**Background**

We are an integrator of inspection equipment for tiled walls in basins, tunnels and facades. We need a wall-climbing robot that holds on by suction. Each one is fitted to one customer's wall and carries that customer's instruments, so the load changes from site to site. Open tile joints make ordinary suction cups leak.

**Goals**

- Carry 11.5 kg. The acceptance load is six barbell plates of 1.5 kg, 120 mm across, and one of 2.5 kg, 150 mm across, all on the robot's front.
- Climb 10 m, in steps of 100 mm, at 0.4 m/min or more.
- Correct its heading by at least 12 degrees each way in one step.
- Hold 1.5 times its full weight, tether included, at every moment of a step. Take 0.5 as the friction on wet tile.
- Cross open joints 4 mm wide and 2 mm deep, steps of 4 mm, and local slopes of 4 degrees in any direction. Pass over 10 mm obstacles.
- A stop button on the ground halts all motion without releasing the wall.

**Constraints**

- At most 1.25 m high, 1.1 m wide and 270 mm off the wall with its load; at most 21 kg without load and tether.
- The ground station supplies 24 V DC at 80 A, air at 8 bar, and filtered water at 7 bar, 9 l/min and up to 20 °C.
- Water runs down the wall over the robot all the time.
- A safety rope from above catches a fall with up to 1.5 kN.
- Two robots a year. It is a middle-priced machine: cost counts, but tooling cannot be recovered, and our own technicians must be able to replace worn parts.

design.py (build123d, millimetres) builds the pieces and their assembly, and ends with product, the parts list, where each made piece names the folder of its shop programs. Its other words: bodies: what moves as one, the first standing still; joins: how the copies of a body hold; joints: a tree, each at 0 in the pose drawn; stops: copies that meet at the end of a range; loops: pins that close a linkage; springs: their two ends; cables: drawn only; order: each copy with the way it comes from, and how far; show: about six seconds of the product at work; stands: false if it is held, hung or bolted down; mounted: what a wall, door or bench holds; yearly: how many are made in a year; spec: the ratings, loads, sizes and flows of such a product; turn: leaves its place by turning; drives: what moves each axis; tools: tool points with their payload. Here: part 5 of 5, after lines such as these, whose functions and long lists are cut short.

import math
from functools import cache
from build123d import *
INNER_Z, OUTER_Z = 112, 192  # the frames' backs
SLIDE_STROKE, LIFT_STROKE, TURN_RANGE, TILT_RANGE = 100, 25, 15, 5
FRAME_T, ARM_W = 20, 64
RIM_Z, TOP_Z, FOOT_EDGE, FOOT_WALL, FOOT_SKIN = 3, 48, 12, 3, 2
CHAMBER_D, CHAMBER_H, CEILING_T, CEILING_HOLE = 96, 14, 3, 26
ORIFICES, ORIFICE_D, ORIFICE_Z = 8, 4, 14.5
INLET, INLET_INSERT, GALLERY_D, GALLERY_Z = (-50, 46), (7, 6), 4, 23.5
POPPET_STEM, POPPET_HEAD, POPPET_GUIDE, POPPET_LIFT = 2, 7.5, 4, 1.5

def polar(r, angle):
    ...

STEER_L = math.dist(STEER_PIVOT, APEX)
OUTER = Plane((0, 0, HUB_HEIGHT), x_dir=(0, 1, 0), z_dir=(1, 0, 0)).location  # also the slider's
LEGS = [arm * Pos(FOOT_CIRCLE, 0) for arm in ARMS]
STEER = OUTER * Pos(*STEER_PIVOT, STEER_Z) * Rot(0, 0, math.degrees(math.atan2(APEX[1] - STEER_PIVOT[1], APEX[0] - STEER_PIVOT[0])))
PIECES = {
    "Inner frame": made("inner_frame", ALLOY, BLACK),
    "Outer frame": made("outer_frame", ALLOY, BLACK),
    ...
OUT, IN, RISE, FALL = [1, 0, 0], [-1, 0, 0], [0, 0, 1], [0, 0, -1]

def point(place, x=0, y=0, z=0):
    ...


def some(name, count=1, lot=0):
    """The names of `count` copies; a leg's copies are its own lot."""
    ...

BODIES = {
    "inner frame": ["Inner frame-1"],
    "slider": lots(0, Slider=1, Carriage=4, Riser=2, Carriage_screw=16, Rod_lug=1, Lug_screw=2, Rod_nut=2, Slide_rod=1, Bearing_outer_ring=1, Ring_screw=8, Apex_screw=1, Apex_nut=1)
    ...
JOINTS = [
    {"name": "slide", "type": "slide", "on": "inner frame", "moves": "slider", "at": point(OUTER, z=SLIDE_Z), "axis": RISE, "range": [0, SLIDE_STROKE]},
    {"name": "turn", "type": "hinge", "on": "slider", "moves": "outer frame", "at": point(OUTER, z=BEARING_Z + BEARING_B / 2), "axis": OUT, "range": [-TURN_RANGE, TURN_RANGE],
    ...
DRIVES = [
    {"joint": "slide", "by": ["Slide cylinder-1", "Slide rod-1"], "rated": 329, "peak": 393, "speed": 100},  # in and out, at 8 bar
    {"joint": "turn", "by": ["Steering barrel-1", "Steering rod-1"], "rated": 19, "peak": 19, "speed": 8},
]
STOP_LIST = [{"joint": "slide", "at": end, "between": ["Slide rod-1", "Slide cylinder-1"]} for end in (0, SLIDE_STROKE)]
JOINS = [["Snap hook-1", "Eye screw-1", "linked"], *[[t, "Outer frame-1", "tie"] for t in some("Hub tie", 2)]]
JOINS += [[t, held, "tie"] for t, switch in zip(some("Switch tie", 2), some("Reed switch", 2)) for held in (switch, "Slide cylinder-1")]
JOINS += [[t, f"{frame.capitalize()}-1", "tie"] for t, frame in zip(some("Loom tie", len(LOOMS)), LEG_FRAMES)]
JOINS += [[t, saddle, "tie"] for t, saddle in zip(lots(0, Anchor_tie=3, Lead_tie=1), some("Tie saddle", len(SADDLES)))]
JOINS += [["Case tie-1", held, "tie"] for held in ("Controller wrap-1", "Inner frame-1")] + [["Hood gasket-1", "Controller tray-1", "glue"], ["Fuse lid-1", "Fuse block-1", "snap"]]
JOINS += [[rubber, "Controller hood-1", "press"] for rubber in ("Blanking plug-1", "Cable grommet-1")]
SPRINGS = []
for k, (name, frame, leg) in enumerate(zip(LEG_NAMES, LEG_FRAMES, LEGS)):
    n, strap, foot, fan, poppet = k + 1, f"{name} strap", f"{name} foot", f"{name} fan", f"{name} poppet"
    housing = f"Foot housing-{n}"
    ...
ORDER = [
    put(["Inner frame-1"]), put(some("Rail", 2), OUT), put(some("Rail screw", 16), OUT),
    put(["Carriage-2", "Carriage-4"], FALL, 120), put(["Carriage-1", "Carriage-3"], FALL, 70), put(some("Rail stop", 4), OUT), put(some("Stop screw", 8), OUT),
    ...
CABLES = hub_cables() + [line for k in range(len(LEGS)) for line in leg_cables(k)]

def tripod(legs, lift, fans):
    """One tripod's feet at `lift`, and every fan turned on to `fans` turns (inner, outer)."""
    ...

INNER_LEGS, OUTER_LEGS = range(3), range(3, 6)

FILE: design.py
product = {
    "name": "Six-footed wall climber with rotating-water suction units",
    "yearly": 2,
    "pieces": PIECES,
    "bodies": BODIES,
    "joins": JOINS,
    "joints": JOINTS,
    "stops": STOP_LIST,
    "loops": [{"between": ["steering rod", "slider"], "at": point(STEER, STEER_L), "axis": OUT}],
    "springs": SPRINGS,
    "drives": DRIVES,
    "tools": [{"on": "Outer frame-1", "at": point(OUTER, z=OUTER_Z + FRAME_T), "payload_kg": 11.5}],  # the plates lie on both frames; here all at the outer hub
    "cables": CABLES,
    "order": ORDER,
    "show": [
        {"move": tripod(OUTER_LEGS, LIFT_STROKE, (1, 0)), "seconds": 0.3},
        {"move": {**tripod(OUTER_LEGS, LIFT_STROKE, (3, 0)), "slide": SLIDE_STROKE}, "seconds": 1.1},
        {"move": {**tripod(OUTER_LEGS, LIFT_STROKE, (5, 0)), "turn": 10}, "seconds": 1.3},
        {"move": tripod(OUTER_LEGS, 0, (6, 0)), "seconds": 0.3},
        {"move": tripod(OUTER_LEGS, 0, (7, 1)), "seconds": 0.3},
        {"move": tripod(INNER_LEGS, LIFT_STROKE, (7, 2)), "seconds": 0.3},
        {"move": {**tripod(INNER_LEGS, LIFT_STROKE, (7, 4)), "turn": 0}, "seconds": 1.3},
        {"move": {**tripod(INNER_LEGS, LIFT_STROKE, (7, 6)), "slide": 0}, "seconds": 1.1},
        {"move": tripod(INNER_LEGS, 0, (7, 7)), "seconds": 0.3},
    ],
    "stands": False,
    "mounted": some("Sealing ring", 3),
    "spec": {
        "grams": 16500,  # an estimate, without the 11.5 kg of plates
        "volts": 24,
        "work": [{"drive": "slide", "by": "fluid", "out": "slide", "travel": SLIDE_STROKE, "newtons": 113, "rated": 329}],  # the rated 11.5 kg, on top of what the slider carries as drawn
        "loads": [{"joint": "slide", "newtons": 393}, {"joint": "bottom lift", "newtons": 420}],  # the slide's full push at 8 bar, and a foot's full suction
        "flows": [{"of": "water", "bar": 3, "in": point(LEGS[0], *INLET, TOP_Z - 2), "out": point(LEGS[0], *polar(CHAMBER_D / 2 + 1, 180 / ORIFICES), ORIFICE_Z),
                   "open": {"top poppet": -POPPET_LIFT}, "shut": {"top poppet": 0}, "bore": 0.8}],
    },
}
